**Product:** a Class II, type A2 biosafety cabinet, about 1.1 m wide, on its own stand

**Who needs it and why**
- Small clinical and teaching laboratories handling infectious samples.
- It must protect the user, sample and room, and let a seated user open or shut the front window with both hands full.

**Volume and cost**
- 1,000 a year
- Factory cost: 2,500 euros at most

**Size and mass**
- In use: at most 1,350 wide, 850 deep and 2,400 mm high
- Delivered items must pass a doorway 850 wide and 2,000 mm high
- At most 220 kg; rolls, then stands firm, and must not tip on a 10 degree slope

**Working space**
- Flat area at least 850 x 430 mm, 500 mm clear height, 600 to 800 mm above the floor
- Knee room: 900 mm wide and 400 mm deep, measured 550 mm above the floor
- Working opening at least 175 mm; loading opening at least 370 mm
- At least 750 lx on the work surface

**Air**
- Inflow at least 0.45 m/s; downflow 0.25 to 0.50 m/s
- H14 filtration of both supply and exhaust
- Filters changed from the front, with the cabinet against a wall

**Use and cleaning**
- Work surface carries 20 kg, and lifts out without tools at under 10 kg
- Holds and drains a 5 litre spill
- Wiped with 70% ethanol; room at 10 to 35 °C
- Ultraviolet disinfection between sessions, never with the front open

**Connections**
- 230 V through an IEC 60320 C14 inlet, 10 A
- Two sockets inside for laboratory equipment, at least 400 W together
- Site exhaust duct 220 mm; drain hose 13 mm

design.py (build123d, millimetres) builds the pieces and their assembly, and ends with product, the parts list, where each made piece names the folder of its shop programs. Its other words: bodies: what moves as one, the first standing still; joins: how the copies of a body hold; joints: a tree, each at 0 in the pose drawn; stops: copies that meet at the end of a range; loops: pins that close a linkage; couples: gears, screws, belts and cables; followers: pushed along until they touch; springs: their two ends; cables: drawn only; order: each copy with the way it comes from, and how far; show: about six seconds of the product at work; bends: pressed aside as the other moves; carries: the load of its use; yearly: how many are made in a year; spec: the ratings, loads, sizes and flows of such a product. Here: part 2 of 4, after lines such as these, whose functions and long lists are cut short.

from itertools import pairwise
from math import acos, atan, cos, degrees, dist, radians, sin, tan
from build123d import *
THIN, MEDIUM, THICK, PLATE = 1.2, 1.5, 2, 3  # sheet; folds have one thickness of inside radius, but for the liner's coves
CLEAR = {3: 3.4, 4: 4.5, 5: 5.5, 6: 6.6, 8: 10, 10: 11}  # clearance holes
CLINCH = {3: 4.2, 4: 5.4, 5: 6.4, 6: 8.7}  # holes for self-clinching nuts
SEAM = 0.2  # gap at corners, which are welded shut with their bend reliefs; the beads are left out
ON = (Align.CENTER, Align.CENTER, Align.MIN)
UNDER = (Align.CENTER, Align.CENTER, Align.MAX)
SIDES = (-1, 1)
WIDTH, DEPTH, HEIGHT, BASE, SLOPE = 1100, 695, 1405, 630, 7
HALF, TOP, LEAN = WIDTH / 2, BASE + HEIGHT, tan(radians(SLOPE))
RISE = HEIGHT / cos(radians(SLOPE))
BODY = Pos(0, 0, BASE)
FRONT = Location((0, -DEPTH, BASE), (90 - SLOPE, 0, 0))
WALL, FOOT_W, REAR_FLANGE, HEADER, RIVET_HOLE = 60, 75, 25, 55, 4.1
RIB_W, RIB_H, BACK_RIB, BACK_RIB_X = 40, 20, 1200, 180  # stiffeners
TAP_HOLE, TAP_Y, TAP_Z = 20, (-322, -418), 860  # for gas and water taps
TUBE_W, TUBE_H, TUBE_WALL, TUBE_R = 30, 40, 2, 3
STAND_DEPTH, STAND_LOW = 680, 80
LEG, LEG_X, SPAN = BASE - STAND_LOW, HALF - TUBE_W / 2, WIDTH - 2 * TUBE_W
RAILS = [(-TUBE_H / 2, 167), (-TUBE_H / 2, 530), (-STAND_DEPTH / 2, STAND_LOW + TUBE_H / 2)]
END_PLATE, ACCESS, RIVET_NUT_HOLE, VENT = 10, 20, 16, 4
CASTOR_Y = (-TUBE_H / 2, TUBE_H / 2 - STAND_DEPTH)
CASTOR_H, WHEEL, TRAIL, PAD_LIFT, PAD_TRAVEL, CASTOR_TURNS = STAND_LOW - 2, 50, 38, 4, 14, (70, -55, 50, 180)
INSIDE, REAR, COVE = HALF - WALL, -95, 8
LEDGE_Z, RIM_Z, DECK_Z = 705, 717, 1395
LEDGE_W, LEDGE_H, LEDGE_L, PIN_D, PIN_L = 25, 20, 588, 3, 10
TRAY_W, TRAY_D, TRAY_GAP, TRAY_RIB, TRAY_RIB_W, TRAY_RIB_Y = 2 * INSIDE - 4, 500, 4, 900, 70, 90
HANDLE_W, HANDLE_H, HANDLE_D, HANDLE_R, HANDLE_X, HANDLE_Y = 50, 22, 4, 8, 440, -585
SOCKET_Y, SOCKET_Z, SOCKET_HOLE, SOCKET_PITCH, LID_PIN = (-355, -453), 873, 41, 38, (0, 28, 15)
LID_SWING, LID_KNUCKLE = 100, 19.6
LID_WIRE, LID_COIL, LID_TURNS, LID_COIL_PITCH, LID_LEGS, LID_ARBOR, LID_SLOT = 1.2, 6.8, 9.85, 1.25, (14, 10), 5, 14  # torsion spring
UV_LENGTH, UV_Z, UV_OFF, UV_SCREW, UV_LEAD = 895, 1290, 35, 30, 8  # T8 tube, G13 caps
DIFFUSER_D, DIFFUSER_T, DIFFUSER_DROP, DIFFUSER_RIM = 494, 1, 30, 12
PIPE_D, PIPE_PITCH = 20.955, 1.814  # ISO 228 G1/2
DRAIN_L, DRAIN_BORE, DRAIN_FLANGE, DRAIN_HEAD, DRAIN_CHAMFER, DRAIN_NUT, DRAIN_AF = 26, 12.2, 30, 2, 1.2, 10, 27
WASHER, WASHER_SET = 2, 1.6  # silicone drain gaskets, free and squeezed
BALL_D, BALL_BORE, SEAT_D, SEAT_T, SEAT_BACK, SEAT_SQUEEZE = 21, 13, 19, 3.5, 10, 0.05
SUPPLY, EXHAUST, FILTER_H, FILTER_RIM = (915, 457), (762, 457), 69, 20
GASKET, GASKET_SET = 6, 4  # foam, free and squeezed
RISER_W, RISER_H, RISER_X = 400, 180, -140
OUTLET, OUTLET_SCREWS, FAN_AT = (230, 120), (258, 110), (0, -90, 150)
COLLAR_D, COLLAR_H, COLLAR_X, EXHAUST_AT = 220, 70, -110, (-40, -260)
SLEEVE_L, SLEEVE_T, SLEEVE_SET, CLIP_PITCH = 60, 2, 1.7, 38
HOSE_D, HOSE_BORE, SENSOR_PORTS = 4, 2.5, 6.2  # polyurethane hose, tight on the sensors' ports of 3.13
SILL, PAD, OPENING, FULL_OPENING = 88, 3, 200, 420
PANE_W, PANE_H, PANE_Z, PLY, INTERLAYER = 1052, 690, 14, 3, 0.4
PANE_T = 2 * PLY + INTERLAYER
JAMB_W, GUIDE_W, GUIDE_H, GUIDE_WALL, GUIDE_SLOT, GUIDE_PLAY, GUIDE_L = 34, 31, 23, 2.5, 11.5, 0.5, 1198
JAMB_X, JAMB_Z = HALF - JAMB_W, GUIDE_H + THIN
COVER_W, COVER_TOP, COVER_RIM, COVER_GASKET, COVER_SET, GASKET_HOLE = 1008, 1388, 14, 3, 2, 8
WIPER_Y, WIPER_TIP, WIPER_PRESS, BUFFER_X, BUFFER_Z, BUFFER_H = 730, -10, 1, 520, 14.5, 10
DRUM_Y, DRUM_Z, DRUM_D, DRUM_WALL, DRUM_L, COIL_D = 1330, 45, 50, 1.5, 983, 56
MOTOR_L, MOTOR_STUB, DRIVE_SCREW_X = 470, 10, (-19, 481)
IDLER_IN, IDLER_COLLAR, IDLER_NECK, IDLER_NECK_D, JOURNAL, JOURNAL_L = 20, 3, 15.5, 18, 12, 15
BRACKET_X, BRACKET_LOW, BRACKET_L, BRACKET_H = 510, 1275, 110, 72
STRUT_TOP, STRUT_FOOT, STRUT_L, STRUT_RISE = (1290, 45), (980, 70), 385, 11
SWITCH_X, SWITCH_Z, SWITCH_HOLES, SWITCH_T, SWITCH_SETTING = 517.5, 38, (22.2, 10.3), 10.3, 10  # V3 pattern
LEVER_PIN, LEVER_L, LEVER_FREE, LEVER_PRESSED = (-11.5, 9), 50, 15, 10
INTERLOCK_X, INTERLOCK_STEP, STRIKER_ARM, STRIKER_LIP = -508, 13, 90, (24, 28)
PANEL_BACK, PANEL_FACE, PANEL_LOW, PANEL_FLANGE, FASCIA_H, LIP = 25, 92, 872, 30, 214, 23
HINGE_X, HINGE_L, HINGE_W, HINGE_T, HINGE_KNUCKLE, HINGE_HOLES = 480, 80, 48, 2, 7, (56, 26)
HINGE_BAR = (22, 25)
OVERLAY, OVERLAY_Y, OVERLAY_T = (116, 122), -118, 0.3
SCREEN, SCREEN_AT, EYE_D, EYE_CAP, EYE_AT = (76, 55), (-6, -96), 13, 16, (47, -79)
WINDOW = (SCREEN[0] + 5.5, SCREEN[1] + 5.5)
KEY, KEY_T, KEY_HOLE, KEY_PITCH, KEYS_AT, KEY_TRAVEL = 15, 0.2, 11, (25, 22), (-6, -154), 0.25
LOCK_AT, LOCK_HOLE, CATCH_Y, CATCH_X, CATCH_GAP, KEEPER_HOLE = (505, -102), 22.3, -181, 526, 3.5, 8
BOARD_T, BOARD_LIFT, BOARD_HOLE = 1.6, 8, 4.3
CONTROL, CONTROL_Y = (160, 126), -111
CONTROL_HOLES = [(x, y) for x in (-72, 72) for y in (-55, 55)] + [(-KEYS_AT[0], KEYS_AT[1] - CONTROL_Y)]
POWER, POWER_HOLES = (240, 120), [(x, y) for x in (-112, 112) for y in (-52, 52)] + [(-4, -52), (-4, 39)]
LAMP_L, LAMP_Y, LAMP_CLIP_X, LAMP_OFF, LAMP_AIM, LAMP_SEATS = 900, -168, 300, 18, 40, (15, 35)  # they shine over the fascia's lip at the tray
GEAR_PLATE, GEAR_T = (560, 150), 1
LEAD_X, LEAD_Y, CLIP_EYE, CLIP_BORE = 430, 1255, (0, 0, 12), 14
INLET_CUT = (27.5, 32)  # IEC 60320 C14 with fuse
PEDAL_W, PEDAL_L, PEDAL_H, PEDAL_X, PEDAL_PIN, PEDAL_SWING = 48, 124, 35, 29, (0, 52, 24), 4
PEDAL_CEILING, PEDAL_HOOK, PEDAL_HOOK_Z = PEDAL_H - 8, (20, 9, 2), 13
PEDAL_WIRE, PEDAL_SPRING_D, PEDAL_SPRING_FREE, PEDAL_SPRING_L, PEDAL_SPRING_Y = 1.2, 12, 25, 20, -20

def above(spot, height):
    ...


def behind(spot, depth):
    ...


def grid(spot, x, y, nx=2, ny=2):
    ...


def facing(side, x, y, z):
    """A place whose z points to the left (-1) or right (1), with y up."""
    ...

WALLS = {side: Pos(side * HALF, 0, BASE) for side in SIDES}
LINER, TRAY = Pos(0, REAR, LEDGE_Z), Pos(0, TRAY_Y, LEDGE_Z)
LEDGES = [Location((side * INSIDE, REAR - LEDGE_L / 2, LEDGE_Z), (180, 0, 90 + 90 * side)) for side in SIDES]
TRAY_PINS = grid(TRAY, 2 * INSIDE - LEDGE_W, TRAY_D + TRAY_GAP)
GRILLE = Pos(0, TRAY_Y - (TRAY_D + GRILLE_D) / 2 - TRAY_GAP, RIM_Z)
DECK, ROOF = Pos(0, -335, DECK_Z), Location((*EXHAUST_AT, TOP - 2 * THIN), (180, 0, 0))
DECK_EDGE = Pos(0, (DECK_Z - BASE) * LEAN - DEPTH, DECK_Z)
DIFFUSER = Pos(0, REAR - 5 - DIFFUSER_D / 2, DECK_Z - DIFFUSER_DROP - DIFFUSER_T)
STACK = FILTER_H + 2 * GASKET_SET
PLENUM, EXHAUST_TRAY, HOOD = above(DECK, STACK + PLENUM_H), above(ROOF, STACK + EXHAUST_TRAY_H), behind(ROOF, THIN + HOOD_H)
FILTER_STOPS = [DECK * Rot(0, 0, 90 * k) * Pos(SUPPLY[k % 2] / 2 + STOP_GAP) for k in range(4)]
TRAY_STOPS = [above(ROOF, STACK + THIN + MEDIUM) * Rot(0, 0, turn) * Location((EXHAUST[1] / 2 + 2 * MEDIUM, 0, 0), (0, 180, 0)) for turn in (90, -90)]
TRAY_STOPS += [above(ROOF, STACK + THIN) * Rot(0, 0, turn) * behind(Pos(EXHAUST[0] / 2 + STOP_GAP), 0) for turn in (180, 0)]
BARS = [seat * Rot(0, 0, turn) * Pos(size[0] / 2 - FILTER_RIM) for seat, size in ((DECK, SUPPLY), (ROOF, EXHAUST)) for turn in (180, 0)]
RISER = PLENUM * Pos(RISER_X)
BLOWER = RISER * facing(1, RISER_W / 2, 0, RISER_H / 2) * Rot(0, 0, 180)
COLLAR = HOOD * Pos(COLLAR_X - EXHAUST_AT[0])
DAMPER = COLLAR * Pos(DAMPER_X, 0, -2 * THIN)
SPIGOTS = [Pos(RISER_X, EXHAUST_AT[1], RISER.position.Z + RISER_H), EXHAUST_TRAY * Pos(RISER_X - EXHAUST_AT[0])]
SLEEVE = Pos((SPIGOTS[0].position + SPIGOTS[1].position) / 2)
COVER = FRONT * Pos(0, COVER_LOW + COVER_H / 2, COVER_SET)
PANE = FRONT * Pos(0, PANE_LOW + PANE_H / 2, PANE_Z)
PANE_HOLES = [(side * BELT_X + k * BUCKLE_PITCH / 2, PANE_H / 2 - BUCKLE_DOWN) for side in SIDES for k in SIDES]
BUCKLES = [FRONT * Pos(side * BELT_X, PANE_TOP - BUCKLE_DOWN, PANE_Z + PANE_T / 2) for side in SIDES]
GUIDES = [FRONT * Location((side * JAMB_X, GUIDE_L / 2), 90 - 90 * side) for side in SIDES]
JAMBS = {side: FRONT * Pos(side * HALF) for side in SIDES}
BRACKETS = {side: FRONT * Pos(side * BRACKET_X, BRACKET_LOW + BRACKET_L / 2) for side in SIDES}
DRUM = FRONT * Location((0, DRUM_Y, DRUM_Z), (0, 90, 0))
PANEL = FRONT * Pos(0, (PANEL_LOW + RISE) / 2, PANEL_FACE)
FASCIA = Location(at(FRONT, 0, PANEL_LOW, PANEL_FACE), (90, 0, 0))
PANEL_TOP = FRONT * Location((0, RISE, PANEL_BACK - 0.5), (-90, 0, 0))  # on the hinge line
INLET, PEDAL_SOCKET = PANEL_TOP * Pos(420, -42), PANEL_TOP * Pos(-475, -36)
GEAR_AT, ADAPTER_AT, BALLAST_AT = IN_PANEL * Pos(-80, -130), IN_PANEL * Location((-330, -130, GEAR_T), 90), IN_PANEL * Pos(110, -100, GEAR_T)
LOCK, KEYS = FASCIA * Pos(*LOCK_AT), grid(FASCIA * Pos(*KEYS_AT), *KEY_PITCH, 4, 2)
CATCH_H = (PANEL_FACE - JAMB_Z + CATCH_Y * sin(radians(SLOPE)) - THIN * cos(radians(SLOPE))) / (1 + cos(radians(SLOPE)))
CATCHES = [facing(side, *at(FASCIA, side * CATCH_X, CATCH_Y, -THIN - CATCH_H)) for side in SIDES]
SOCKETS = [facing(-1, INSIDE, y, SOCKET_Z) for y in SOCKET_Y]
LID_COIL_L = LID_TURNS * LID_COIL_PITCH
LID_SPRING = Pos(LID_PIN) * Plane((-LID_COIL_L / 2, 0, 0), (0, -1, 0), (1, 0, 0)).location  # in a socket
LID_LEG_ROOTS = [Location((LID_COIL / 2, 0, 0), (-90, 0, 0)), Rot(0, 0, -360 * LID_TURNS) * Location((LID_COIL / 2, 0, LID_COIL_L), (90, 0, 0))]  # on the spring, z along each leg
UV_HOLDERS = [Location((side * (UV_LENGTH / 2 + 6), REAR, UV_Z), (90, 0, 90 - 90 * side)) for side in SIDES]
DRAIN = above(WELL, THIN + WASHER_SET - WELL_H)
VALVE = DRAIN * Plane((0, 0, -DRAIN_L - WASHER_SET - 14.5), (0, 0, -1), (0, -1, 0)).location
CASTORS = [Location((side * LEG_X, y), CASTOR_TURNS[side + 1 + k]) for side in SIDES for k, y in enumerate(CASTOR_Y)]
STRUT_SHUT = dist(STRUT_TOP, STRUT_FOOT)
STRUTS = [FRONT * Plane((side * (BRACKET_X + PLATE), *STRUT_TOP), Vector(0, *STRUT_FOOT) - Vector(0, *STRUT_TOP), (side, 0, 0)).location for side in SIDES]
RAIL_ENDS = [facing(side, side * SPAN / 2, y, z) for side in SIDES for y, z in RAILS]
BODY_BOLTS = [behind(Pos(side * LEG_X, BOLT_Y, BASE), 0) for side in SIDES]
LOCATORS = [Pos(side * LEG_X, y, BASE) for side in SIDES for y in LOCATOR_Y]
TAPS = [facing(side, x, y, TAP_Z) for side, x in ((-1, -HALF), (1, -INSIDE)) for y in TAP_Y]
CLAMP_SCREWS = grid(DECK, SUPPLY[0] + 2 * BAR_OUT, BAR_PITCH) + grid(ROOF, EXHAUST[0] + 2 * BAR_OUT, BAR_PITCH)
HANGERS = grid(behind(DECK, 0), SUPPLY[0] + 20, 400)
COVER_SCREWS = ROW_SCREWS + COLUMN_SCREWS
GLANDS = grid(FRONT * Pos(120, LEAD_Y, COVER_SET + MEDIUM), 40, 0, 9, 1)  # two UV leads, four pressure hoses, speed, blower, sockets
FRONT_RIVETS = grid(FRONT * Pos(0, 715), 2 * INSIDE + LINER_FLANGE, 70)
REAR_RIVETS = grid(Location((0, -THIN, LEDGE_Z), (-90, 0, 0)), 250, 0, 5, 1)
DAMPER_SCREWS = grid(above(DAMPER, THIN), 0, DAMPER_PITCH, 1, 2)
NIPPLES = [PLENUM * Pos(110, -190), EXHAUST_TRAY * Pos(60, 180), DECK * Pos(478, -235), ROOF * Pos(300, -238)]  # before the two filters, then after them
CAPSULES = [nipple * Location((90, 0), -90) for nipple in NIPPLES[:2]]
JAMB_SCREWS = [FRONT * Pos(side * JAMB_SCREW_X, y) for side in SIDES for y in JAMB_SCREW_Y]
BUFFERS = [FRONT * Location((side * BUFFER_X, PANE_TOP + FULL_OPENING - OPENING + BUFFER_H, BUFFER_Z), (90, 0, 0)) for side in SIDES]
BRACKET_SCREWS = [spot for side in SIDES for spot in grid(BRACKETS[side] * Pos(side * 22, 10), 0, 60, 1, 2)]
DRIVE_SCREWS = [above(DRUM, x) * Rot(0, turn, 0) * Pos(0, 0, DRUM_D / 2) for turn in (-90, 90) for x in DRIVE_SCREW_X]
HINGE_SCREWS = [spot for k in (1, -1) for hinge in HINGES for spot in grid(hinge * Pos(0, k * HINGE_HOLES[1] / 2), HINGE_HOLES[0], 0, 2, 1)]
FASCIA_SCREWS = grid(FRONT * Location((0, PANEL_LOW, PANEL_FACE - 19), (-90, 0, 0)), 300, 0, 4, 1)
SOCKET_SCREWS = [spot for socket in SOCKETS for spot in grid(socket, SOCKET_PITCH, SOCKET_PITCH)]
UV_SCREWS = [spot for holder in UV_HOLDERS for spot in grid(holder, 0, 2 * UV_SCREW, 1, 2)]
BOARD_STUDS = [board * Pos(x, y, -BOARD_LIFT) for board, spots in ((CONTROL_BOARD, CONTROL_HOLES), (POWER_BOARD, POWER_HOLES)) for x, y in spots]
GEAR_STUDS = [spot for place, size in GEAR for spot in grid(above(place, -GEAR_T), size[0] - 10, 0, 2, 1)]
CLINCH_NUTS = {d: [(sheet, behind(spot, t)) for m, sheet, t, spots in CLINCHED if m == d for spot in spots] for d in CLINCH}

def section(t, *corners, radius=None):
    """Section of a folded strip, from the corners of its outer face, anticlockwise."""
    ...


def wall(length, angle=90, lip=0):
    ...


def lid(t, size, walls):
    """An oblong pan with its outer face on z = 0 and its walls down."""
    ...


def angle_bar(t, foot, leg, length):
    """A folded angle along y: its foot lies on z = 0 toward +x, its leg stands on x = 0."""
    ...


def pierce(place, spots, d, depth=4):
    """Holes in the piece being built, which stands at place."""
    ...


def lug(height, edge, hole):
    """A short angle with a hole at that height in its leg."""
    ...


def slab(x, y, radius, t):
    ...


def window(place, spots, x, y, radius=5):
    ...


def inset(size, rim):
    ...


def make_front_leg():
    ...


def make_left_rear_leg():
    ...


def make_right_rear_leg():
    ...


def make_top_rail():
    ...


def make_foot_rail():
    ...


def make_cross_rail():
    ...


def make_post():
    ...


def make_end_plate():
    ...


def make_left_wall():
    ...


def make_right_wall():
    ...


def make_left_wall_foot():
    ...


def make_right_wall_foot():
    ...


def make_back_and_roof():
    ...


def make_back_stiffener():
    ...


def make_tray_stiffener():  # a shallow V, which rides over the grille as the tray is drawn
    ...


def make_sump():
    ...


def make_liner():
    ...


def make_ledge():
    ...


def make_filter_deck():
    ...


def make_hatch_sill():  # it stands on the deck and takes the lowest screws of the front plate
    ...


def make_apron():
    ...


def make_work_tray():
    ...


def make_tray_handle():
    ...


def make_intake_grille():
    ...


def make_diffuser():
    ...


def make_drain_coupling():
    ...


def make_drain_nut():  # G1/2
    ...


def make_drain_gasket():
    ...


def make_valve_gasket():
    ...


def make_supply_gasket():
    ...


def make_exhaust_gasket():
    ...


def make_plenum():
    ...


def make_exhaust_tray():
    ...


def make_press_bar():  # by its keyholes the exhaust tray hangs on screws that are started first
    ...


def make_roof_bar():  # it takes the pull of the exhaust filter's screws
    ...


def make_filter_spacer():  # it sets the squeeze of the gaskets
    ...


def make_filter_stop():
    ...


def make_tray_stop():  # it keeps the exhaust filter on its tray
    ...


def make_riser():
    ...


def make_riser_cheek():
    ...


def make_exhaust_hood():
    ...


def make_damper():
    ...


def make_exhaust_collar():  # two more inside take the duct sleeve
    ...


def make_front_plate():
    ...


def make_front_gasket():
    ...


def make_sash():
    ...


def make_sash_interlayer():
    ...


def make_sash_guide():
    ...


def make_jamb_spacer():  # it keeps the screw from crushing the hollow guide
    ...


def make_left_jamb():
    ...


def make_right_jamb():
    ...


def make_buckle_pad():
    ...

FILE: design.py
def drum_bracket(side):
    with BuildPart() as part:
        add(angle_bar(PLATE, JAMB_W, BRACKET_H, BRACKET_L), rotation=(0, 0, 90 - 90 * side))
        pierce(BRACKETS[side], BRACKET_SCREWS + STRUTS, CLEAR[6])
    return part.part


def make_motor_bracket():
    with BuildPart() as part:
        add(drum_bracket(-1))
        window(BRACKETS[-1], [above(DRUM, -BRACKET_X)], MOTOR_STUB + 0.2, MOTOR_STUB + 0.2, 0.5)  # takes the motor's torque
    return part.part


def make_idler_bracket():
    with BuildPart() as part:
        add(drum_bracket(1))
        pierce(BRACKETS[1], [above(DRUM, BRACKET_X)], JOURNAL + 2)
    return part.part


def make_winding_tube():
    with BuildPart() as part:
        Cylinder(DRUM_D / 2, DRUM_L)
        Hole(DRUM_D / 2 - DRUM_WALL)
        pierce(DRUM, DRIVE_SCREWS, CLEAR[4])
    return part.part


IDLER_PROFILE = [(DRUM_D / 2 - DRUM_WALL - 0.1, -IDLER_IN, 0), (DRUM_D / 2, 0, IDLER_COLLAR),
                 (IDLER_NECK_D / 2, IDLER_COLLAR, IDLER_NECK), (JOURNAL / 2 - 0.03, IDLER_NECK, IDLER_NECK + JOURNAL_L)]


def make_idler():
    with BuildPart() as part:
        for radius, low, high in IDLER_PROFILE:
            with Locations((0, 0, low)):
                Cylinder(radius, high - low, align=ON)
        ends = part.edges().group_by(Axis.Z)
        chamfer(ends[0] + ends[-1], 1)
        pierce(above(DRUM, DRUM_L / 2), DRIVE_SCREWS, 4, depth=12.6)  # M4
        pierce(above(DRUM, DRUM_L / 2), DRIVE_SCREWS, 3.3, depth=15)
    return part.part


WIPER_L, WIPER_H = 2 * JAMB_X - 1, PANE_Z + WIPER_PRESS
WIPER_OUTLINE = [(0, 0), (14, 0), (14, 3), (WIPER_TIP, WIPER_H), (WIPER_TIP - 1, WIPER_H - 1.5), (10, 3), (0, 3)]
SILL_PAD = (2 * JAMB_X - 2, PAD, 10)


def make_sash_wiper():  # its flat lip points down, so that it trails as the pane sinks by its weight
    with BuildPart() as part:
        with BuildSketch(Plane.YZ):
            Polygon(*WIPER_OUTLINE, align=None)
        extrude(amount=WIPER_L / 2, both=True)
    return part.part


def make_sill_pad():  # the shut pane seals on it
    with BuildPart() as part:
        Box(*SILL_PAD)
    return part.part


def make_buffer_lug():
    return lug(BUFFER_Z, 7.5, CLINCH[4])


def make_interlock_bracket():  # its slots set the switch along the sash's travel
    with BuildPart() as part:
        with BuildSketch(Plane.XZ):
            add(section(THIN, (18, 0), (-22, 0), (-22, THIN - INTERLOCK_STEP), (-38, THIN - INTERLOCK_STEP)))
        extrude(amount=12 + SWITCH_SETTING / 2, both=True)
        with BuildSketch(), Locations(*[(k * SWITCH_HOLES[0] / 2, -k * SWITCH_HOLES[1] / 2) for k in SIDES]):
            SlotCenterToCenter(SWITCH_SETTING, CLEAR[3], rotation=90)
        extrude(amount=-THIN, mode=Mode.SUBTRACT)
    return part.part


def make_switch_bracket():
    with BuildPart() as part:
        add(angle_bar(THIN, 20, 25, 34 + SWITCH_SETTING))
        with BuildSketch(Plane.YZ), Locations((0, SWITCH_Z - JAMB_Z)), GridLocations(*SWITCH_HOLES, 2, 2):
            SlotCenterToCenter(SWITCH_SETTING, CLEAR[3])
        extrude(amount=THIN, mode=Mode.SUBTRACT)
    return part.part


# Operating panel

def make_hinge_rail():
    with BuildPart() as part:
        with BuildSketch(Plane.YZ):
            add(section(THICK, (PANEL_BACK - 0.5, -22), (PANEL_BACK - 0.5, 0), (0.5, 0)))
        extrude(amount=HALF - 2 * THIN, both=True)
        pierce(PANEL_TOP, HINGE_SCREWS, CLINCH[4])
    return part.part


def make_hinge_bar():  # it leads the push of the gas springs from the panel's sides to the hinges
    with BuildPart() as part:
        add(Plane((0, -1, -THIN), (0, -1, 0), (0, 0, -1)) * angle_bar(THICK, *HINGE_BAR, WIDTH - 2 * (THIN + SEAM)))
        pierce(PANEL_TOP, HINGE_SCREWS, CLINCH[4])
    return part.part


def make_front_panel():
    deep = wall(PANEL_FACE - PANEL_BACK)
    with BuildPart() as part:
        add(lid(THIN, (WIDTH, RISE - PANEL_LOW), [wall(PANEL_FLANGE), deep, deep, deep]))
        pierce(PANEL, HINGE_SCREWS + FASCIA_SCREWS, CLEAR[4])
        pierce(PANEL, [PEDAL_SOCKET], 8.2)
        window(PANEL, [INLET], *INLET_CUT, 1)
    return part.part


def make_mounting_plate():  # its flush studs carry the mains gear
    with BuildPart() as part:
        add(slab(*GEAR_PLATE, 5, GEAR_T))
        pierce(GEAR_AT, BOARD_STUDS + GEAR_STUDS, 4)
    return part.part


def make_fascia():
    tilt = radians(LIP - SLOPE)
    lip = (PANEL_FACE - FASCIA_H * sin(radians(SLOPE)) - JAMB_Z - THIN * sin(tilt)) / cos(tilt)  # its edge shuts on the jambs
    with BuildPart() as part:
        add(lid(THIN, (WIDTH, FASCIA_H), [wall(lip, 90 - LIP), wall(PANEL_FACE), wall(PANEL_FLANGE, 90 + SLOPE), wall(PANEL_FACE)]).moved(Pos(0, -FASCIA_H / 2)))
        split(bisect_by=Plane(FASCIA.inverse() * above(FRONT, JAMB_Z)))
        window(FASCIA, [FASCIA * Pos(*SCREEN_AT)], *SCREEN, 1)
        window(FASCIA, KEYS, KEY + 0.5, KEY + 0.5, 3)
        window(FASCIA, [LOCK * Pos(0, 11)], 3.2, 4, 0.5)  # 22 mm control hole with its notch
        pierce(FASCIA, [LOCK], LOCK_HOLE)
        pierce(FASCIA, [FASCIA * Pos(*EYE_AT)], EYE_CAP + 0.5)
        pierce(FASCIA, FASCIA_SCREWS, CLINCH[4])
        pierce(FASCIA, [above(spot, HALF - CATCH_X) for spot in CATCHES], ACCESS)
    return part.part


def make_catch_lug():  # a screw in the fascia's lug enters the jamb's keeper as a bolt
    return lug(CATCH_H, 9, CLINCH[4])


def make_catch_keeper():
    return lug(CATCH_H, 9, KEEPER_HOLE)


def make_lamp_bracket():
    reach, aim = LAMP_SEATS[1] + 9, radians(LAMP_AIM)
    with BuildPart() as part:
        with BuildSketch(Plane.YZ):
            add(section(THIN, (-20, 0), (0, 0), (reach * sin(aim), reach * cos(aim))))
        extrude(amount=15, both=True)
    return part.part


def make_strut_lug():
    height = PANEL_FACE - THIN - STRUT_FOOT[1]
    with BuildPart() as part:
        add(angle_bar(PLATE, 30, height + 12, 44))
        with BuildSketch(Plane.YZ), Locations((0, height + 10)):
            SlotCenterToCenter(20, CLEAR[6], rotation=90)
        extrude(amount=PLATE, mode=Mode.SUBTRACT)
    return part.part


def make_overlay():
    with BuildPart() as part:
        with Locations((0, OVERLAY_Y)):
            add(slab(*OVERLAY, 3, OVERLAY_T))
        window(FASCIA, [FASCIA * Pos(*SCREEN_AT)], *inset(SCREEN, -3), 2)
        pierce(FASCIA, KEYS, KEY_HOLE)
        pierce(FASCIA, [FASCIA * Pos(*EYE_AT)], EYE_D)
    return part.part


def make_display_window():
    return slab(*WINDOW, 2, OVERLAY_T)


def make_key_cap():
    return slab(KEY, KEY, 3, KEY_T)


def board(size, holes):
    with BuildPart() as part:
        Box(*size, BOARD_T, align=ON)
        with Locations(*holes):
            Hole(BOARD_HOLE / 2)
    return part.part


def make_control_board():
    return board(CONTROL, CONTROL_HOLES)


def make_power_board():
    return board(POWER, POWER_HOLES)


# Standard parts

def ring(bore, outside, height):
    with BuildPart() as part:
        Cylinder(outside / 2, height, align=ON)
        Hole(bore / 2)
    return part.part


def turned(*profile):
    with BuildPart() as part:
        with BuildSketch(Plane.XZ):
            Polygon(*profile, align=None)
        revolve(axis=Axis.Z)
    return part.part


def flanged(bore, shank, length, flange, height):
    return turned((bore / 2, -length), (shank / 2, -length), (shank / 2, 0), (flange / 2, 0), (flange / 2, height), (bore / 2, height))


def nut(d, flats, height):
    with BuildPart() as part:
        with BuildSketch():
            RegularPolygon(flats / 2, 6, major_radius=False)
            Circle(d / 2, mode=Mode.SUBTRACT)
        extrude(amount=height)
    return part.part


def screw(d, length, head, height, socket=0):
    with BuildPart() as part:
        Cylinder(head / 2, height, align=ON)
        chamfer(part.edges().group_by(Axis.Z)[-1], 0.1 * d if height == d else 0.5 * height)
        Cylinder(d / 2, length, align=UNDER)
        with BuildSketch(Plane.XY.offset(height)):
            if socket:
                RegularPolygon(socket / 2, 6, major_radius=False)
            else:
                Rectangle(d, d / 4)
                Rectangle(d / 4, d)
        extrude(amount=-0.55 * height, mode=Mode.SUBTRACT)
    return part.part


def weld_stud(d, length, flange):
    return turned((0, 0), (flange / 2, 0), (flange / 2, 1), (d / 2, 1), (d / 2, length), (0, length))


def hose_barb(d, length, flats, collar, hose, tail):
    with BuildPart() as part:
        add(nut(0.7 * hose, flats, collar))
        Cylinder(d / 2, length, align=UNDER)
        with Locations(*[(0, 0, collar + k * tail / 3) for k in range(3)]):
            Cone(0.55 * hose, 0.48 * hose, tail / 3, align=ON)
        Hole(0.35 * hose)
    return part.part


def make_hose_filter():
    half = [(CLIP_BORE / 2, 15), (0.5 * HOSE_BORE, 18), (0.5 * HOSE_BORE, 22), (0.6 * HOSE_BORE, 22), (0.45 * HOSE_BORE, 26), (0, 26)]
    return turned(*[(r, -z) for r, z in half[::-1]], *half)


def make_casing_rivet():  # as set, in a hole that is drilled through both sheets once more when they have met
    return turned((0, -7), (2, -7), (2.9, -4), (2.9, -2 * THIN), (RIVET_HOLE / 2, -2 * THIN), (RIVET_HOLE / 2, 0), (4, 0), (4, 0.6), (1.5, 1.4), (0, 1.4))


def make_hose_clip():
    bore = COLLAR_D + 2 * SLEEVE_SET
    with BuildPart() as part:
        Cylinder(bore / 2 + 0.7, 12)
        with Locations((0, -bore / 2 - 5)):  # worm
            Box(26, 12, 14)
        Hole(bore / 2)
    return part.part


def make_gland():
    with BuildPart() as part:
        add(turned((3, -8), (6, -8), (6, 5.5), (8.4, 5.5), (8.4, 16), (6, 22), (3, 22)))
        add(nut(12, 15, 3.5))
    return part.part


def make_hole_plug():
    r = ACCESS / 2
    return turned((0, 0), (r - 1.2, 0), (r - 1.2, -8), (r - 0.5, -8), (r + 0.4, -3), (r - 0.05, -2), (r - 0.05, 0), (r + 2, 0), (r + 1.5, 1.5), (0, 1.5))


def make_blind_grommet():
    r = TAP_HOLE / 2
    return turned((0, 1), (r - 2.5, 1), (r - 2.5, -THIN - 2), (r - 0.5, -THIN - 2), (r + 0.8, -THIN), (r, -THIN), (r, 0), (r + 2.5, 0), (r + 2, 2), (0, 2))


def make_screw_cap():
    return turned((0, 3.2), (4, 3.2), (4, 0), (9, 0), (8, 3), (5, 4.2), (0, 4.2))


def make_cable_clip():
    with BuildPart() as part:
        add(slab(25, 25, 2, 4))
        with Locations(Pos(CLIP_EYE) * Location((0, 4, 0), (90, 0, 0))):
            add(ring(CLIP_BORE, CLIP_BORE + 4, 8))
    return part.part


def make_earth_tag():
    with BuildPart() as part:
        add(ring(4.3, 8.5, 0.8))
        with Locations((6, 0)):
            Box(6, 4, 0.8, align=ON)
        with Locations((12, 0, 2)):
            Cylinder(2, 9, rotation=(0, 90, 0))
    return part.part


# Bought units

def make_castor_stem():
    top = CASTOR_H
    return turned((0, top - 16), (9, top - 16), (9, top - 13), (6, top - 13), (6, top - 8), (21, top - 8), (21, top), (6, top), (6, top + 25), (0, top + 25))


def make_castor_housing():
    top = CASTOR_H - 8
    with BuildPart() as part:
        add(turned((0, 14), (21, 14), (26, 22), (26, top - 14), (21, top), (0, top)))
        with BuildSketch(Plane.XZ):  # fork
            Polygon((0, 18), (TRAIL + 6, 18), (TRAIL + 8, WHEEL + 4), (16, top), (0, top), align=None)
        extrude(amount=16, both=True)
        with Locations(Location((TRAIL, 0, WHEEL / 2), (90, 0, 0))):
            Cylinder(WHEEL / 2 + 1.5, 22.4, mode=Mode.SUBTRACT)
            Cylinder(4, 35)  # axle
        Cylinder(15, 22, align=ON, mode=Mode.SUBTRACT)
        Cylinder(12 / 2, 59, align=ON, mode=Mode.SUBTRACT)  # M12
        with Locations((-21, 0, 45)):  # window for the thumb
            Cylinder(12, 60, rotation=(90, 0, 0), mode=Mode.SUBTRACT)
        with Locations((0, 0, 34)):
            Cylinder(20, PAD_TRAVEL + 7, align=ON, mode=Mode.SUBTRACT)
        add(turned((0, top - 8.1), (9.1, top - 8.1), (9.1, top - 4.9), (6.1, top - 4.9), (6.1, top), (0, top)), mode=Mode.SUBTRACT)
    return part.part


def make_castor_wheel():
    with BuildPart() as part:
        Cylinder(WHEEL / 2, 22)
        fillet(part.edges().filter_by(GeomType.CIRCLE), 4)
        Hole(4.05)
    return part.part


def hepa_filter(size):
    with BuildPart() as part:
        Box(*size, FILTER_H, align=ON)
        with Locations((0, 0, 0), (0, 0, FILTER_H)):  # the pleated pack lies sunk in its frame
            Box(*inset(size, FILTER_RIM), 16, mode=Mode.SUBTRACT)
    return part.part


def make_blower_scroll():
    _, y, z = FAN_AT
    top = OUTLET[1] / 2
    with BuildPart() as part:
        add(slab(OUTLET[0] + 50, OUTLET[1] + 40, 4, THICK))
        for t, mode in ((1, Mode.ADD), (0, Mode.SUBTRACT)):
            with BuildSketch(Plane.YZ):
                with Locations((y + 20, z + 10)):
                    Circle(top - y - 20 + t)
                Rectangle(2 * (top + t), z + 10, align=(Align.CENTER, Align.MIN))
            extrude(amount=OUTLET[0] / 2 + t, both=True, mode=mode)
        with Locations(Location(FAN_AT, (0, 90, 0))):
            Cylinder(78, OUTLET[0] + 4, mode=Mode.SUBTRACT)  # two inlets
            Cylinder(10, OUTLET[0] + 8)  # the stator's shaft, on a guard across each inlet
            with Locations(*[(0, 0, side * (OUTLET[0] / 2 + 2.5)) for side in SIDES]):
                Box(180, 24, 3)
                for d in range(40, 160, 22):
                    add(Pos(0, 0, -1.5) * ring(d - 6, d, 3))
            Cylinder(30, 80)
        pierce(Pos(), grid(Pos(), *OUTLET_SCREWS), CLEAR[6])
    return part.part


def make_blower_wheel():
    with BuildPart() as part:
        with BuildSketch(), PolarLocations(82, 20):
            Rectangle(16, 1, rotation=30)
        extrude(amount=105, both=True)
        with Locations((0, 0, -106), (0, 0, 105)):
            add(ring(148, 182, 1))
        Cylinder(91, 2)
        Cylinder(45, 100)  # outer rotor
        Cylinder(30.1, 80.2, mode=Mode.SUBTRACT)
        Hole(10.05)
    return part.part


def make_sash_motor():
    bore = DRUM_D / 2 - DRUM_WALL
    with BuildPart() as part:
        add(turned((0, 0), (27, 0), (27, 18), (bore - 0.15, 18), (bore - 0.15, 40), (22.5, 40), (22.5, MOTOR_L), (6.05, MOTOR_L), (6.05, MOTOR_L - 20), (0, MOTOR_L - 20)))
        add(slab(MOTOR_STUB, MOTOR_STUB, 1, -10))
    return part.part


def make_motor_drive():
    with BuildPart() as part:
        add(flanged(0, 12, 20, DRUM_D - 2 * DRUM_WALL - 0.2, 40))
        pierce(above(DRUM, MOTOR_L + 1 - BRACKET_X), DRIVE_SCREWS, 4, depth=14)
    return part.part


def make_switch_body():
    with BuildPart() as part:
        Box(27.8, 15.9, SWITCH_T)
        with Locations(LEVER_PIN):
            Box(4, 4, SWITCH_T)
            Box(4, 4, 5, mode=Mode.SUBTRACT)
            Hole(0.75)
        with Locations(*[(k * SWITCH_HOLES[0] / 2, -k * SWITCH_HOLES[1] / 2) for k in SIDES]):
            Hole(3.1 / 2)
        with Locations((17.5, -1.5), Location((-9, -11.5), 90)):  # tabs
            Box(9, 0.5, 4.8)
    return part.part


def make_switch_lever():
    with BuildPart() as part:
        Cylinder(0.7, SWITCH_T)
        Box(LEVER_L, 0.6, 4.8, align=(Align.MIN, Align.CENTER, Align.CENTER))
    return part.part


def hinge_leaf(side):
    with BuildPart() as part:
        with Locations((0, side * HINGE_W / 4)):
            Box(HINGE_L, HINGE_W / 2, HINGE_T, align=ON)
        with Locations(Location((0, 0, HINGE_KNUCKLE / 2), (0, 90, 0))):
            Cylinder(HINGE_KNUCKLE / 2, HINGE_L)
            with Locations(*[(0, 0, k * HINGE_L / 3) for k in ([0] if side > 0 else SIDES)]):  # room for the other leaf's knuckles
                Box(HINGE_KNUCKLE + 1, HINGE_KNUCKLE + 1, HINGE_L / 3 + 0.2, mode=Mode.SUBTRACT)
            if side > 0:
                Cylinder(1.9, HINGE_L)
            else:
                Hole(1.95)
        with GridLocations(*HINGE_HOLES, 2, 2):
            Hole(CLEAR[4] / 2)
    return part.part


def ball_socket(side):
    with BuildPart() as part:
        with Locations((0, 0, 2)):
            Cylinder(8, 10)
        with Locations((side * 13, 0)):
            Cylinder(5, 14, rotation=(0, 90, 0))
        Sphere(5.05, mode=Mode.SUBTRACT)
    return part.part


def make_strut_tube():
    with BuildPart() as part:
        add(ball_socket(1))
        add(turned((0, 20), (9, 20), (9, 212), (4.05, 212), (4.05, 202), (7.5, 202), (7.5, 24), (0, 24)), rotation=(0, 90, 0))
    return part.part


def make_strut_rod():
    piston = STRUT_L - 202
    with BuildPart() as part:
        add(ball_socket(-1))
        add(turned((0, 20), (4, 20), (4, piston), (7.45, piston), (7.45, piston + 8), (0, piston + 8)), rotation=(0, -90, 0))
    return part.part


def make_ball_stud():
    with BuildPart() as part:
        add(flanged(0, 6, 12.5, 11, 3))
        Cylinder(2.7, STRUT_RISE, align=ON)
        with Locations((0, 0, STRUT_RISE)):
            Sphere(5)
    return part.part


def make_socket():
    with BuildPart() as part:
        add(slab(50, 50, 5, 4))
        Cylinder(22, 14, align=ON)
        Cylinder(SOCKET_HOLE / 2 - 0.5, 28, align=UNDER)
        with Locations(*grid(Pos(0, LID_PIN[1] - 1.5), 25, 0, 2, 1)):  # ears of the lid's pin
            Box(5, 11, LID_PIN[2] + 4, align=ON)
        fillet(part.edges().filter_by(Axis.X).group_by(Axis.Z)[-1], 4)
        with Locations(LID_PIN):
            Cylinder(1.5, 28, rotation=(0, 90, 0))
            Cylinder(LID_ARBOR / 2, LID_SLOT - 0.4, rotation=(0, 90, 0))  # sleeve under the spring
        with Locations(LID_SPRING * LID_LEG_ROOTS[0]):  # notch for its leg
            Box(LID_WIRE, LID_WIRE + 0.2, LID_PIN[2], align=ON, mode=Mode.SUBTRACT)
        with Locations((0, 0, 14)), PolarLocations(9, 3, 90):
            Box(7, 2, 12, align=UNDER, mode=Mode.SUBTRACT)
        pierce(Pos(), grid(Pos(), SOCKET_PITCH, SOCKET_PITCH), CLEAR[3], depth=5)
    return part.part


def make_socket_lid():
    with BuildPart() as part:
        add(turned((0, 14), (23, 14), (23, 18), (19, 21), (0, 21)))
        with Locations((0, 0, 14)):
            Box(14, 60, 3, align=ON)  # finger tab
            Box(LID_KNUCKLE, LID_PIN[1], 4, align=(Align.CENTER, Align.MIN, Align.MIN))  # neck
        with Locations(Location(LID_PIN, (0, 90, 0))):
            Cylinder(4, LID_KNUCKLE)
            Hole(1.6)
            Box(LID_COIL + 2 * LID_WIRE, LID_COIL + 2 * LID_WIRE, LID_SLOT, mode=Mode.SUBTRACT)  # room for the spring
        with Locations(LID_SPRING * LID_LEG_ROOTS[1]):  # pocket for its leg
            Box(LID_WIRE, LID_WIRE + 0.2, LID_LEGS[1] + 0.3, align=ON, mode=Mode.SUBTRACT)
    return part.part


def make_lid_spring():  # as fitted, with its preload; it winds tighter as the lid opens
    with BuildPart() as part:
        with BuildLine():
            Helix(LID_COIL_PITCH, LID_COIL_L, LID_COIL / 2, lefthand=True)
        with BuildSketch(LID_LEG_ROOTS[0]):
            Circle(LID_WIRE / 2)
        sweep(is_frenet=True)
        for root, length in zip(LID_LEG_ROOTS, LID_LEGS):
            with Locations(root):
                Cylinder(LID_WIRE / 2, length, align=ON)
    return part.part


def make_uv_holder():
    with BuildPart() as part:
        with BuildSketch() as foot:
            Polygon((-26, 0), (0, -UV_SCREW - 18), (26, 0), (0, UV_SCREW + 18))
            fillet(foot.vertices(), 5)
        extrude(amount=4)
        Cylinder(UV_LEAD / 2 - 0.3, 4, align=UNDER)  # bush for its lead
        with BuildSketch(Plane.YZ):
            Rectangle(28, UV_OFF, align=(Align.CENTER, Align.MIN))
            with Locations((0, UV_OFF)):
                Circle(14)
        extrude(amount=5.8, both=True)
        with BuildSketch(Plane.YZ.offset(2.5)), Locations((0, UV_OFF)):  # G13: the pins go in by the slot and turn
            Circle(7.6)
            Rectangle(3, 15, align=(Align.CENTER, Align.MIN))
        extrude(amount=-10, mode=Mode.SUBTRACT)
        pierce(Pos(), grid(Pos(), 0, 2 * UV_SCREW, 1, 2), CLEAR[3], depth=5)
    return part.part


def make_uv_lamp():
    with BuildPart() as part:
        Cylinder(13, UV_LENGTH)
        with GridLocations(12.7, 0, 2, 1):
            Cylinder(1.25, UV_LENGTH + 14)
    return part.part


def make_lamp_clip():
    with BuildPart() as part:
        with BuildSketch(Plane.YZ):
            for t, mode in ((0, Mode.ADD), (0.5, Mode.SUBTRACT)):
                with Locations((0, t)):
                    Rectangle(11 - 2 * t, 12, align=(Align.CENTER, Align.MIN), mode=mode)
                with Locations((0, LAMP_OFF - 1)):
                    Circle(8.5 - t, mode=mode)
            with Locations((0, LAMP_OFF + 8)):
                Rectangle(20, 10, mode=Mode.SUBTRACT)
        extrude(amount=7, both=True)
        pierce(Pos(), [Pos()], BOARD_HOLE)
    return part.part


def potted_unit(length, width, height):
    with BuildPart() as part:
        add(slab(length - 22, width, 3, height))
        add(slab(length, 16, 3, 2))
        with GridLocations(length - 10, 0, 2, 1):
            Hole(BOARD_HOLE / 2)
    return part.part


def make_mains_inlet():
    with BuildPart() as part:
        add(slab(31, 36, 2, 3))
        add(slab(*inset(INLET_CUT, 0.2), 2, -24))
        with BuildSketch(Plane.XY.offset(3)):
            Polygon((-12.3, -3.3), (12.3, -3.3), (12.3, 8.3), (7.3, 13.3), (-7.3, 13.3), (-12.3, 8.3), align=None)
        extrude(amount=-16.5, mode=Mode.SUBTRACT)
        with Locations((-7, 3, 1.5), (7, 3, 1.5), (0, 7, 2.5)):  # pins, which end in tabs
            Box(2, 4, 33, align=UNDER)
        with Locations((0, -10, 3)):  # fuse drawer
            Box(23, 7, 1)
        with BuildSketch(Plane.XZ):  # snaps
            Polygon((-13.4, -8), (13.4, -8), (14.4, -THIN), (-14.4, -THIN), align=None)
        extrude(amount=3, both=True)
    return part.part


def make_pedal_plug():
    with BuildPart() as part:
        add(flanged(0, 8, 10, 10, 16))
        with Locations((0, 0, 11)):
            Cylinder(4, 18, rotation=(-90, 0, 0), align=ON)
    return part.part


def make_key_switch():
    with BuildPart() as part:
        add(turned((0, -16), (11, -16), (11, 0), (15, 0), (15, 4), (13, 6), (9.6, 6), (9.6, -5), (0, -5)))
        with Locations((0, 11.5)):
            Box(3, 2.4, 1, align=UNDER)
    return part.part


def make_contact_block():
    with BuildPart() as part:
        Cylinder(9, 20, align=UNDER)
        with Locations((0, -5, -20), (0, 5, -20)):
            Box(6.3, 0.8, 8, align=UNDER)
    return part.part


def make_spare_key():
    with BuildPart() as part:
        with BuildSketch(Plane.YZ):
            with Locations((0, -5)):
                RectangleRounded(20, 18, 7)
            Rectangle(7, 38, align=(Align.CENTER, Align.MAX))
            Circle(2.5, mode=Mode.SUBTRACT)
        extrude(amount=1, both=True)
    return part.part


def make_key():  # in its barrel
    with BuildPart() as part:
        add(Pos(0, 0, 24) * make_spare_key())
        split(bisect_by=Plane.XY)
        with Locations((0, 0, -5)):
            Cylinder(9.5, 12, align=ON)
    return part.part


def make_tact_switch():
    with BuildPart() as part:
        Box(6, 6, 3.5, align=ON)
        with Locations((0, 0, 2 - KEY_TRAVEL)):
            Cylinder(1.8, 3, align=ON, mode=Mode.SUBTRACT)
    return part.part


def make_display():
    with BuildPart() as part:
        with GridLocations(SCREEN[0], 0, 2, 1):  # pin header and foot
            Box(2.5, 13, 2.5, align=ON)
        with Locations((0, 0, 2.5)):
            add(slab(*inset(SCREEN, -4), 1, BOARD_LIFT - 3))
    return part.part


def make_buzzer():
    return turned((0, 0), (12, 0), (12, 10), (2, 10), (2, 8), (0, 8))


def make_valve_body():
    with BuildPart() as part:
        Cylinder(13, 29, rotation=(0, 90, 0))
        with Locations(*[facing(side, side * 14.5, 0, 0) for side in SIDES]):
            add(nut(PIPE_D, 26, 13))
        Cylinder(7.5, 29, align=ON)
        Cylinder(7.5, 55, rotation=(0, 90, 0), mode=Mode.SUBTRACT)
        Sphere(BALL_D / 2 + 0.15, mode=Mode.SUBTRACT)
        Cylinder(SEAT_D / 2, 2 * SEAT_BACK, rotation=(0, 90, 0), mode=Mode.SUBTRACT)
        Cylinder(4.1, 30, align=ON, mode=Mode.SUBTRACT)
    return part.part


def make_valve_seat():  # at its free size, about the ball's centre
    with BuildPart() as part:
        with Locations((0, 0, SEAT_BACK - SEAT_T)):
            add(ring(BALL_BORE, SEAT_D, SEAT_T))
        Sphere(BALL_D / 2 - SEAT_SQUEEZE, mode=Mode.SUBTRACT)
    return part.part


def make_valve_lever():
    with BuildPart() as part:
        Sphere(BALL_D / 2)
        Cylinder(4, 36, align=ON)
        Cylinder(BALL_BORE / 2, 30, rotation=(0, 90, 0), mode=Mode.SUBTRACT)
        with BuildSketch(Plane.XZ):
            Polygon((-8, 29.3), (12, 29.3), (25, 40), (92, 40), (92, 44), (24, 44), (11, 32), (-8, 32), align=None)
        extrude(amount=8, both=True)
    return part.part


def make_foot_switch():
    with BuildPart() as part:
        add(slab(2 * PEDAL_X + PEDAL_W + 4, PEDAL_L + 6, 4, 3))
        with BuildSketch(Plane.YZ):  # rib between the pedals
            Polygon((-PEDAL_L / 2, 0), (PEDAL_L / 2 + 3, 0), (PEDAL_L / 2 + 3, PEDAL_H), (-20, PEDAL_H), align=None)
        extrude(amount=PEDAL_X - PEDAL_W / 2 - 0.2, both=True)
        with GridLocations(2 * PEDAL_X, 0, 2, 1):
            Box(PEDAL_W - 6, PEDAL_L - 12, 16, align=ON)
            with Locations((0, PEDAL_SPRING_Y, PEDAL_CEILING - PEDAL_SPRING_L)):  # pockets of the springs
                Cylinder(PEDAL_SPRING_D / 2 + 0.6, PEDAL_SPRING_L, align=ON, mode=Mode.SUBTRACT)
            with Locations((0, (PEDAL_HOOK[1] - PEDAL_L) / 2, PEDAL_HOOK_Z)):  # recesses in which the pedals' hooks catch
                Box(*inset(PEDAL_HOOK, -2), PEDAL_HOOK_Z - 3, align=UNDER, mode=Mode.SUBTRACT)
        with Locations(PEDAL_PIN):
            Cylinder(2, 2 * PEDAL_X + PEDAL_W, rotation=(0, 90, 0))
        with Locations((0, PEDAL_L / 2 + 2, 15)):
            Cylinder(5, 14, rotation=(-90, 0, 0), align=ON)
    return part.part


def make_pedal():
    y = PEDAL_L / 2
    with BuildPart() as part:
        with BuildSketch(Plane.YZ):
            Polygon((-y, 11), (y, 4), (y, PEDAL_H), (-15, PEDAL_H), (-22, PEDAL_H - 4), (-y, PEDAL_H - 5), align=None)
        extrude(amount=PEDAL_W / 2, both=True)
        fillet(part.edges().filter_by(Axis.Z), 3)
        Box(PEDAL_W - 5, PEDAL_L - 5, PEDAL_CEILING, align=ON, mode=Mode.SUBTRACT)
        with Locations(Location(PEDAL_PIN, (0, 90, 0))):
            Hole(2.1)
        with Locations((0, PEDAL_SPRING_Y, PEDAL_CEILING)):  # spigot in the spring
            Cylinder(PEDAL_SPRING_D / 2 - PEDAL_WIRE - 0.5, 3, align=UNDER)
        with Locations((0, (PEDAL_HOOK[1] - PEDAL_L) / 2, PEDAL_HOOK_Z)):  # hook that holds the spring's preload
            Box(*PEDAL_HOOK, align=UNDER)
    return part.part


def make_pedal_spring():
    return ring(PEDAL_SPRING_D - 2 * PEDAL_WIRE, PEDAL_SPRING_D, PEDAL_SPRING_L)


if __name__ == "__main__":
    short_screw, m4_screw, m6_screw, m10_screw = screw(4, 6, 8, 3.1), screw(4, 10, 8, 3.1), screw(6, 12, 10, 6, 5), screw(10, 16, 16, 10, 8)
    plug = make_hole_plug()

    buckle_faces = [above(place * Rot(0, turn, 0), PANE_T / 2) for turn in (0, 180) for place in BUCKLES]
    buckle_screws = [PANE * Pos(*hole) for hole in PANE_HOLES]
    ball_studs = STRUTS + [strut * Pos(STRUT_SHUT) for strut in STRUTS]
    squeeze = (GASKET - GASKET_SET) / 2

    def copies(piece, places, lift=0):
        return [above(place, lift) * piece for place in places]

    def backs(piece, places, depth):
        return [behind(place, depth) * piece for place in places]

    assembly = Compound(children=[
        *copies(make_front_leg(), [Location((side * LEG_X, CASTOR_Y[1], BASE - LEG / 2), 180) for side in SIDES]),  # Front leg
        Pos(-LEG_X, CASTOR_Y[0], BASE - LEG / 2) * make_left_rear_leg(),  # Left rear leg-1
        Pos(LEG_X, CASTOR_Y[0], BASE - LEG / 2) * make_right_rear_leg(),  # Right rear leg-1
        *copies(make_top_rail(), [Location((side * LEG_X, -STAND_DEPTH / 2, BASE - TUBE_H / 2), (90, 0, 0)) for side in SIDES]),  # Top rail
        *copies(make_foot_rail(), [Location((side * LEG_X, *RAILS[2]), (-90, 90 + 90 * side, 0)) for side in SIDES]),  # Foot rail
        *copies(make_cross_rail(), [facing(1, 0, y, z) for y, z in RAILS]),  # Cross rail
        Pos(0, RAILS[0][0], (RAILS[0][1] + RAILS[1][1]) / 2) * make_post(),  # Post-1
        *copies(make_end_plate(), RAIL_ENDS, -END_PLATE),  # End plate
        *copies(m10_screw, RAIL_ENDS, TUBE_WALL),  # Stand screw
        *copies(plug, RAIL_ENDS, TUBE_W),  # Hole plug
        *copies(plug, CATCHES, HALF - CATCH_X),  # Hole plug
        *copies(weld_stud(8, 16, 9), LOCATORS),  # Locating stud
        *backs(flanged(12, RIVET_NUT_HOLE, 23, 23, 2), CASTORS, -STAND_LOW),  # Rivet nut
        *copies(make_castor_stem(), CASTORS),  # Castor stem
        *copies(make_castor_housing(), CASTORS),  # Castor housing
        *copies(make_castor_wheel(), [place * Location((TRAIL, 0, WHEEL / 2), (90, 0, 0)) for place in CASTORS]),  # Castor wheel
        *backs(flanged(0, 12, 40, 29, 10), CASTORS, -PAD_LIFT - 10),  # Castor pad
        *copies(ring(12, 38, 6), CASTORS, 34 + PAD_TRAVEL),  # Castor thumbwheel
        *copies(m10_screw, BODY_BOLTS, TUBE_WALL),  # Body screw
        *backs(nut(10, 17, 8), BODY_BOLTS, THICK),  # Weld nut

        WALLS[-1] * make_left_wall(),  # Left wall-1
        WALLS[1] * make_right_wall(),  # Right wall-1
        BODY * make_left_wall_foot(),  # Left wall foot-1
        BODY * make_right_wall_foot(),  # Right wall foot-1
        BODY * make_back_and_roof(),  # Back and roof-1
        *copies(make_back_stiffener(), [Location((side * BACK_RIB_X, -2 * THIN, BASE + HEIGHT / 2 + 30), (90, 0, 90)) for side in SIDES]),  # Back stiffener
        BODY * make_sump(),  # Sump-1
        *copies(make_ledge(), LEDGES),  # Ledge
        *copies(Cylinder(PIN_D / 2, PIN_L, align=ON), TRAY_PINS),  # Tray pin
        LINER * make_liner(),  # Liner-1
        DECK * make_filter_deck(),  # Filter deck-1
        *copies(make_filter_stop(), FILTER_STOPS),  # Filter stop
        DECK_EDGE * make_hatch_sill(),  # Hatch sill-1
        FRONT * make_apron(),  # Apron-1
        *copies(make_casing_rivet(), FRONT_RIVETS + REAR_RIVETS),  # Casing rivet
        HOOD * make_exhaust_hood(),  # Exhaust hood-1
        *backs(make_roof_bar(), BARS[2:], THIN),  # Roof bar
        *copies(make_exhaust_collar(), [COLLAR, *SPIGOTS]),  # Exhaust collar
        DAMPER * make_damper(),  # Damper-1
        *copies(short_screw, DAMPER_SCREWS, THIN),  # Damper screw
        PANEL_TOP * make_hinge_rail(),  # Hinge rail-1
        *copies(make_blind_grommet(), TAPS),  # Blind grommet
        *copies(flanged(3, CLINCH[3], 0.9, 6.3, 1.5), [spot for _, spot in CLINCH_NUTS[3]]),  # Clinch nut M3
        *copies(flanged(4, CLINCH[4], 0.9, 7.9, 2), [spot for _, spot in CLINCH_NUTS[4]]),  # Clinch nut M4
        *copies(flanged(5, CLINCH[5], 0.9, 8.7, 2), [spot for _, spot in CLINCH_NUTS[5]]),  # Clinch nut M5
        *copies(flanged(6, CLINCH[6], 0.9, 11, 4), [spot for _, spot in CLINCH_NUTS[6]]),  # Clinch nut M6

        TRAY * make_work_tray(),  # Work tray-1
        *backs(make_tray_stiffener(), grid(TRAY, 0, 2 * TRAY_RIB_Y, 1, 2), 0),  # Tray stiffener
        *copies(make_tray_handle(), [Pos(side * HANDLE_X, HANDLE_Y, LEDGE_Z) for side in SIDES], MEDIUM),  # Tray handle
        GRILLE * make_intake_grille(),  # Intake grille-1
        DIFFUSER * make_diffuser(),  # Diffuser-1
        *copies(ring(4, 7.1, DIFFUSER_DROP), HANGERS),  # Diffuser standoff
        *copies(m4_screw, HANGERS, DIFFUSER_DROP + DIFFUSER_T),  # Diffuser screw
        *copies(make_socket(), SOCKETS),  # Socket
        *copies(make_socket_lid(), SOCKETS),  # Socket lid
        *copies(make_lid_spring(), [socket * LID_SPRING for socket in SOCKETS]),  # Lid spring
        *copies(make_uv_holder(), UV_HOLDERS),  # UV holder
        Location((0, REAR - UV_OFF, UV_Z), (0, 90, 0)) * make_uv_lamp(),  # UV lamp-1
        *copies(screw(3, 10, 5.6, 2.4), SOCKET_SCREWS + UV_SCREWS, 4),  # Fitting screw
        DRAIN * make_drain_coupling(),  # Drain coupling-1
        above(DRAIN, -(WASHER + WASHER_SET) / 2) * make_drain_gasket(),  # Drain gasket-1
        behind(DRAIN, WASHER_SET + THIN) * make_drain_nut(),  # Drain nut-1
        above(DRAIN, -DRAIN_L - (WASHER + WASHER_SET) / 2) * make_valve_gasket(),  # Valve gasket-1
        VALVE * make_valve_body(),  # Drain valve-1
        VALVE * Rot(0, 0, -90) * make_valve_lever(),  # Valve lever-1
        *copies(make_valve_seat(), [VALVE * facing(side, 0, 0, 0) for side in SIDES]),  # Valve seat
        VALVE * facing(1, 27.5, 0, 0) * hose_barb(PIPE_D, 12, 26, 8, 13, 28),  # Hose barb-1

        above(DECK, GASKET_SET) * hepa_filter(SUPPLY),  # Supply filter-1
        above(ROOF, GASKET_SET) * hepa_filter(EXHAUST),  # Exhaust filter-1
        *copies(make_supply_gasket(), [DECK, above(DECK, STACK - GASKET_SET)], -squeeze),  # Supply gasket
        *copies(make_exhaust_gasket(), [ROOF, above(ROOF, STACK - GASKET_SET)], -squeeze),  # Exhaust gasket
        PLENUM * make_plenum(),  # Plenum-1
        EXHAUST_TRAY * make_exhaust_tray(),  # Exhaust tray-1
        *copies(make_tray_stop(), TRAY_STOPS),  # Tray stop
        *copies(make_press_bar(), BARS, STACK + THIN),  # Press bar
        *copies(make_filter_spacer(), CLAMP_SCREWS),  # Filter spacer
        *copies(screw(6, 100, 10, 6, 5), CLAMP_SCREWS, STACK + THIN + PLATE),  # Filter screw
        RISER * make_riser(),  # Riser-1
        *copies(make_riser_cheek(), [RISER * Location((0, side * RISER_W / 2, RISER_H / 2), (-90 * side, 0, 0)) for side in SIDES]),  # Riser cheek
        above(SLEEVE, -SLEEVE_L / 2) * ring(COLLAR_D, COLLAR_D + 2 * SLEEVE_T, SLEEVE_L),  # Duct sleeve-1
        *copies(make_hose_clip(), [above(SLEEVE, side * CLIP_PITCH / 2) for side in SIDES]),  # Hose clip
        BLOWER * make_blower_scroll(),  # Blower-1
        BLOWER * Location(FAN_AT, (0, 90, 0)) * make_blower_wheel(),  # Blower wheel-1
        *copies(m6_screw, grid(BLOWER, *OUTLET_SCREWS), THICK),  # Blower screw
        *copies(hose_barb(5, 4.5, 8, 4, HOSE_BORE, 9), NIPPLES),  # Pressure tap
        *copies(make_hose_filter(), [clip * Location(CLIP_EYE, (90, 0, 0)) for clip in CAPSULES]),  # Hose filter
        COVER * make_front_plate(),  # Front plate-1
        above(COVER, -(COVER_GASKET + COVER_SET) / 2) * make_front_gasket(),  # Front gasket-1
        *copies(ring(4.3, GASKET_HOLE, COVER_SET), COVER_SCREWS),  # Plate spacer
        *copies(m4_screw, COVER_SCREWS, COVER_SET + MEDIUM),  # Plate screw
        *copies(make_gland(), GLANDS),  # Gland
        *backs(nut(12, 18, 5), GLANDS, MEDIUM),  # Gland nut

        *copies(make_sash(), [PANE, above(PANE, PLY + INTERLAYER)]),  # Sash
        above(PANE, PLY) * make_sash_interlayer(),  # Sash interlayer-1
        *copies(make_sash_guide(), GUIDES),  # Sash guide
        *copies(make_jamb_spacer(), JAMB_SCREWS),  # Jamb spacer
        JAMBS[-1] * make_left_jamb(),  # Left jamb-1
        JAMBS[1] * make_right_jamb(),  # Right jamb-1
        *copies(screw(4, 30, 8, 3.1), JAMB_SCREWS, JAMB_Z),  # Jamb screw
        *copies(make_screw_cap(), JAMB_SCREWS[::3], JAMB_Z),  # Screw cap
        FRONT * Pos(0, WIPER_Y) * make_sash_wiper(),  # Sash wiper-1
        FRONT * Pos(0, SILL + PAD / 2, PANE_Z + 2.5) * make_sill_pad(),  # Sill pad-1
        *copies(make_buffer_lug(), [buffer * Location((0, -BUFFER_Z, 0), (-90, 0, 90)) for buffer in BUFFERS]),  # Buffer lug
        *copies(flanged(0, 4, 10, 15, BUFFER_H), BUFFERS),  # Sash buffer
        *copies(make_buckle_pad(), buckle_faces),  # Buckle pad
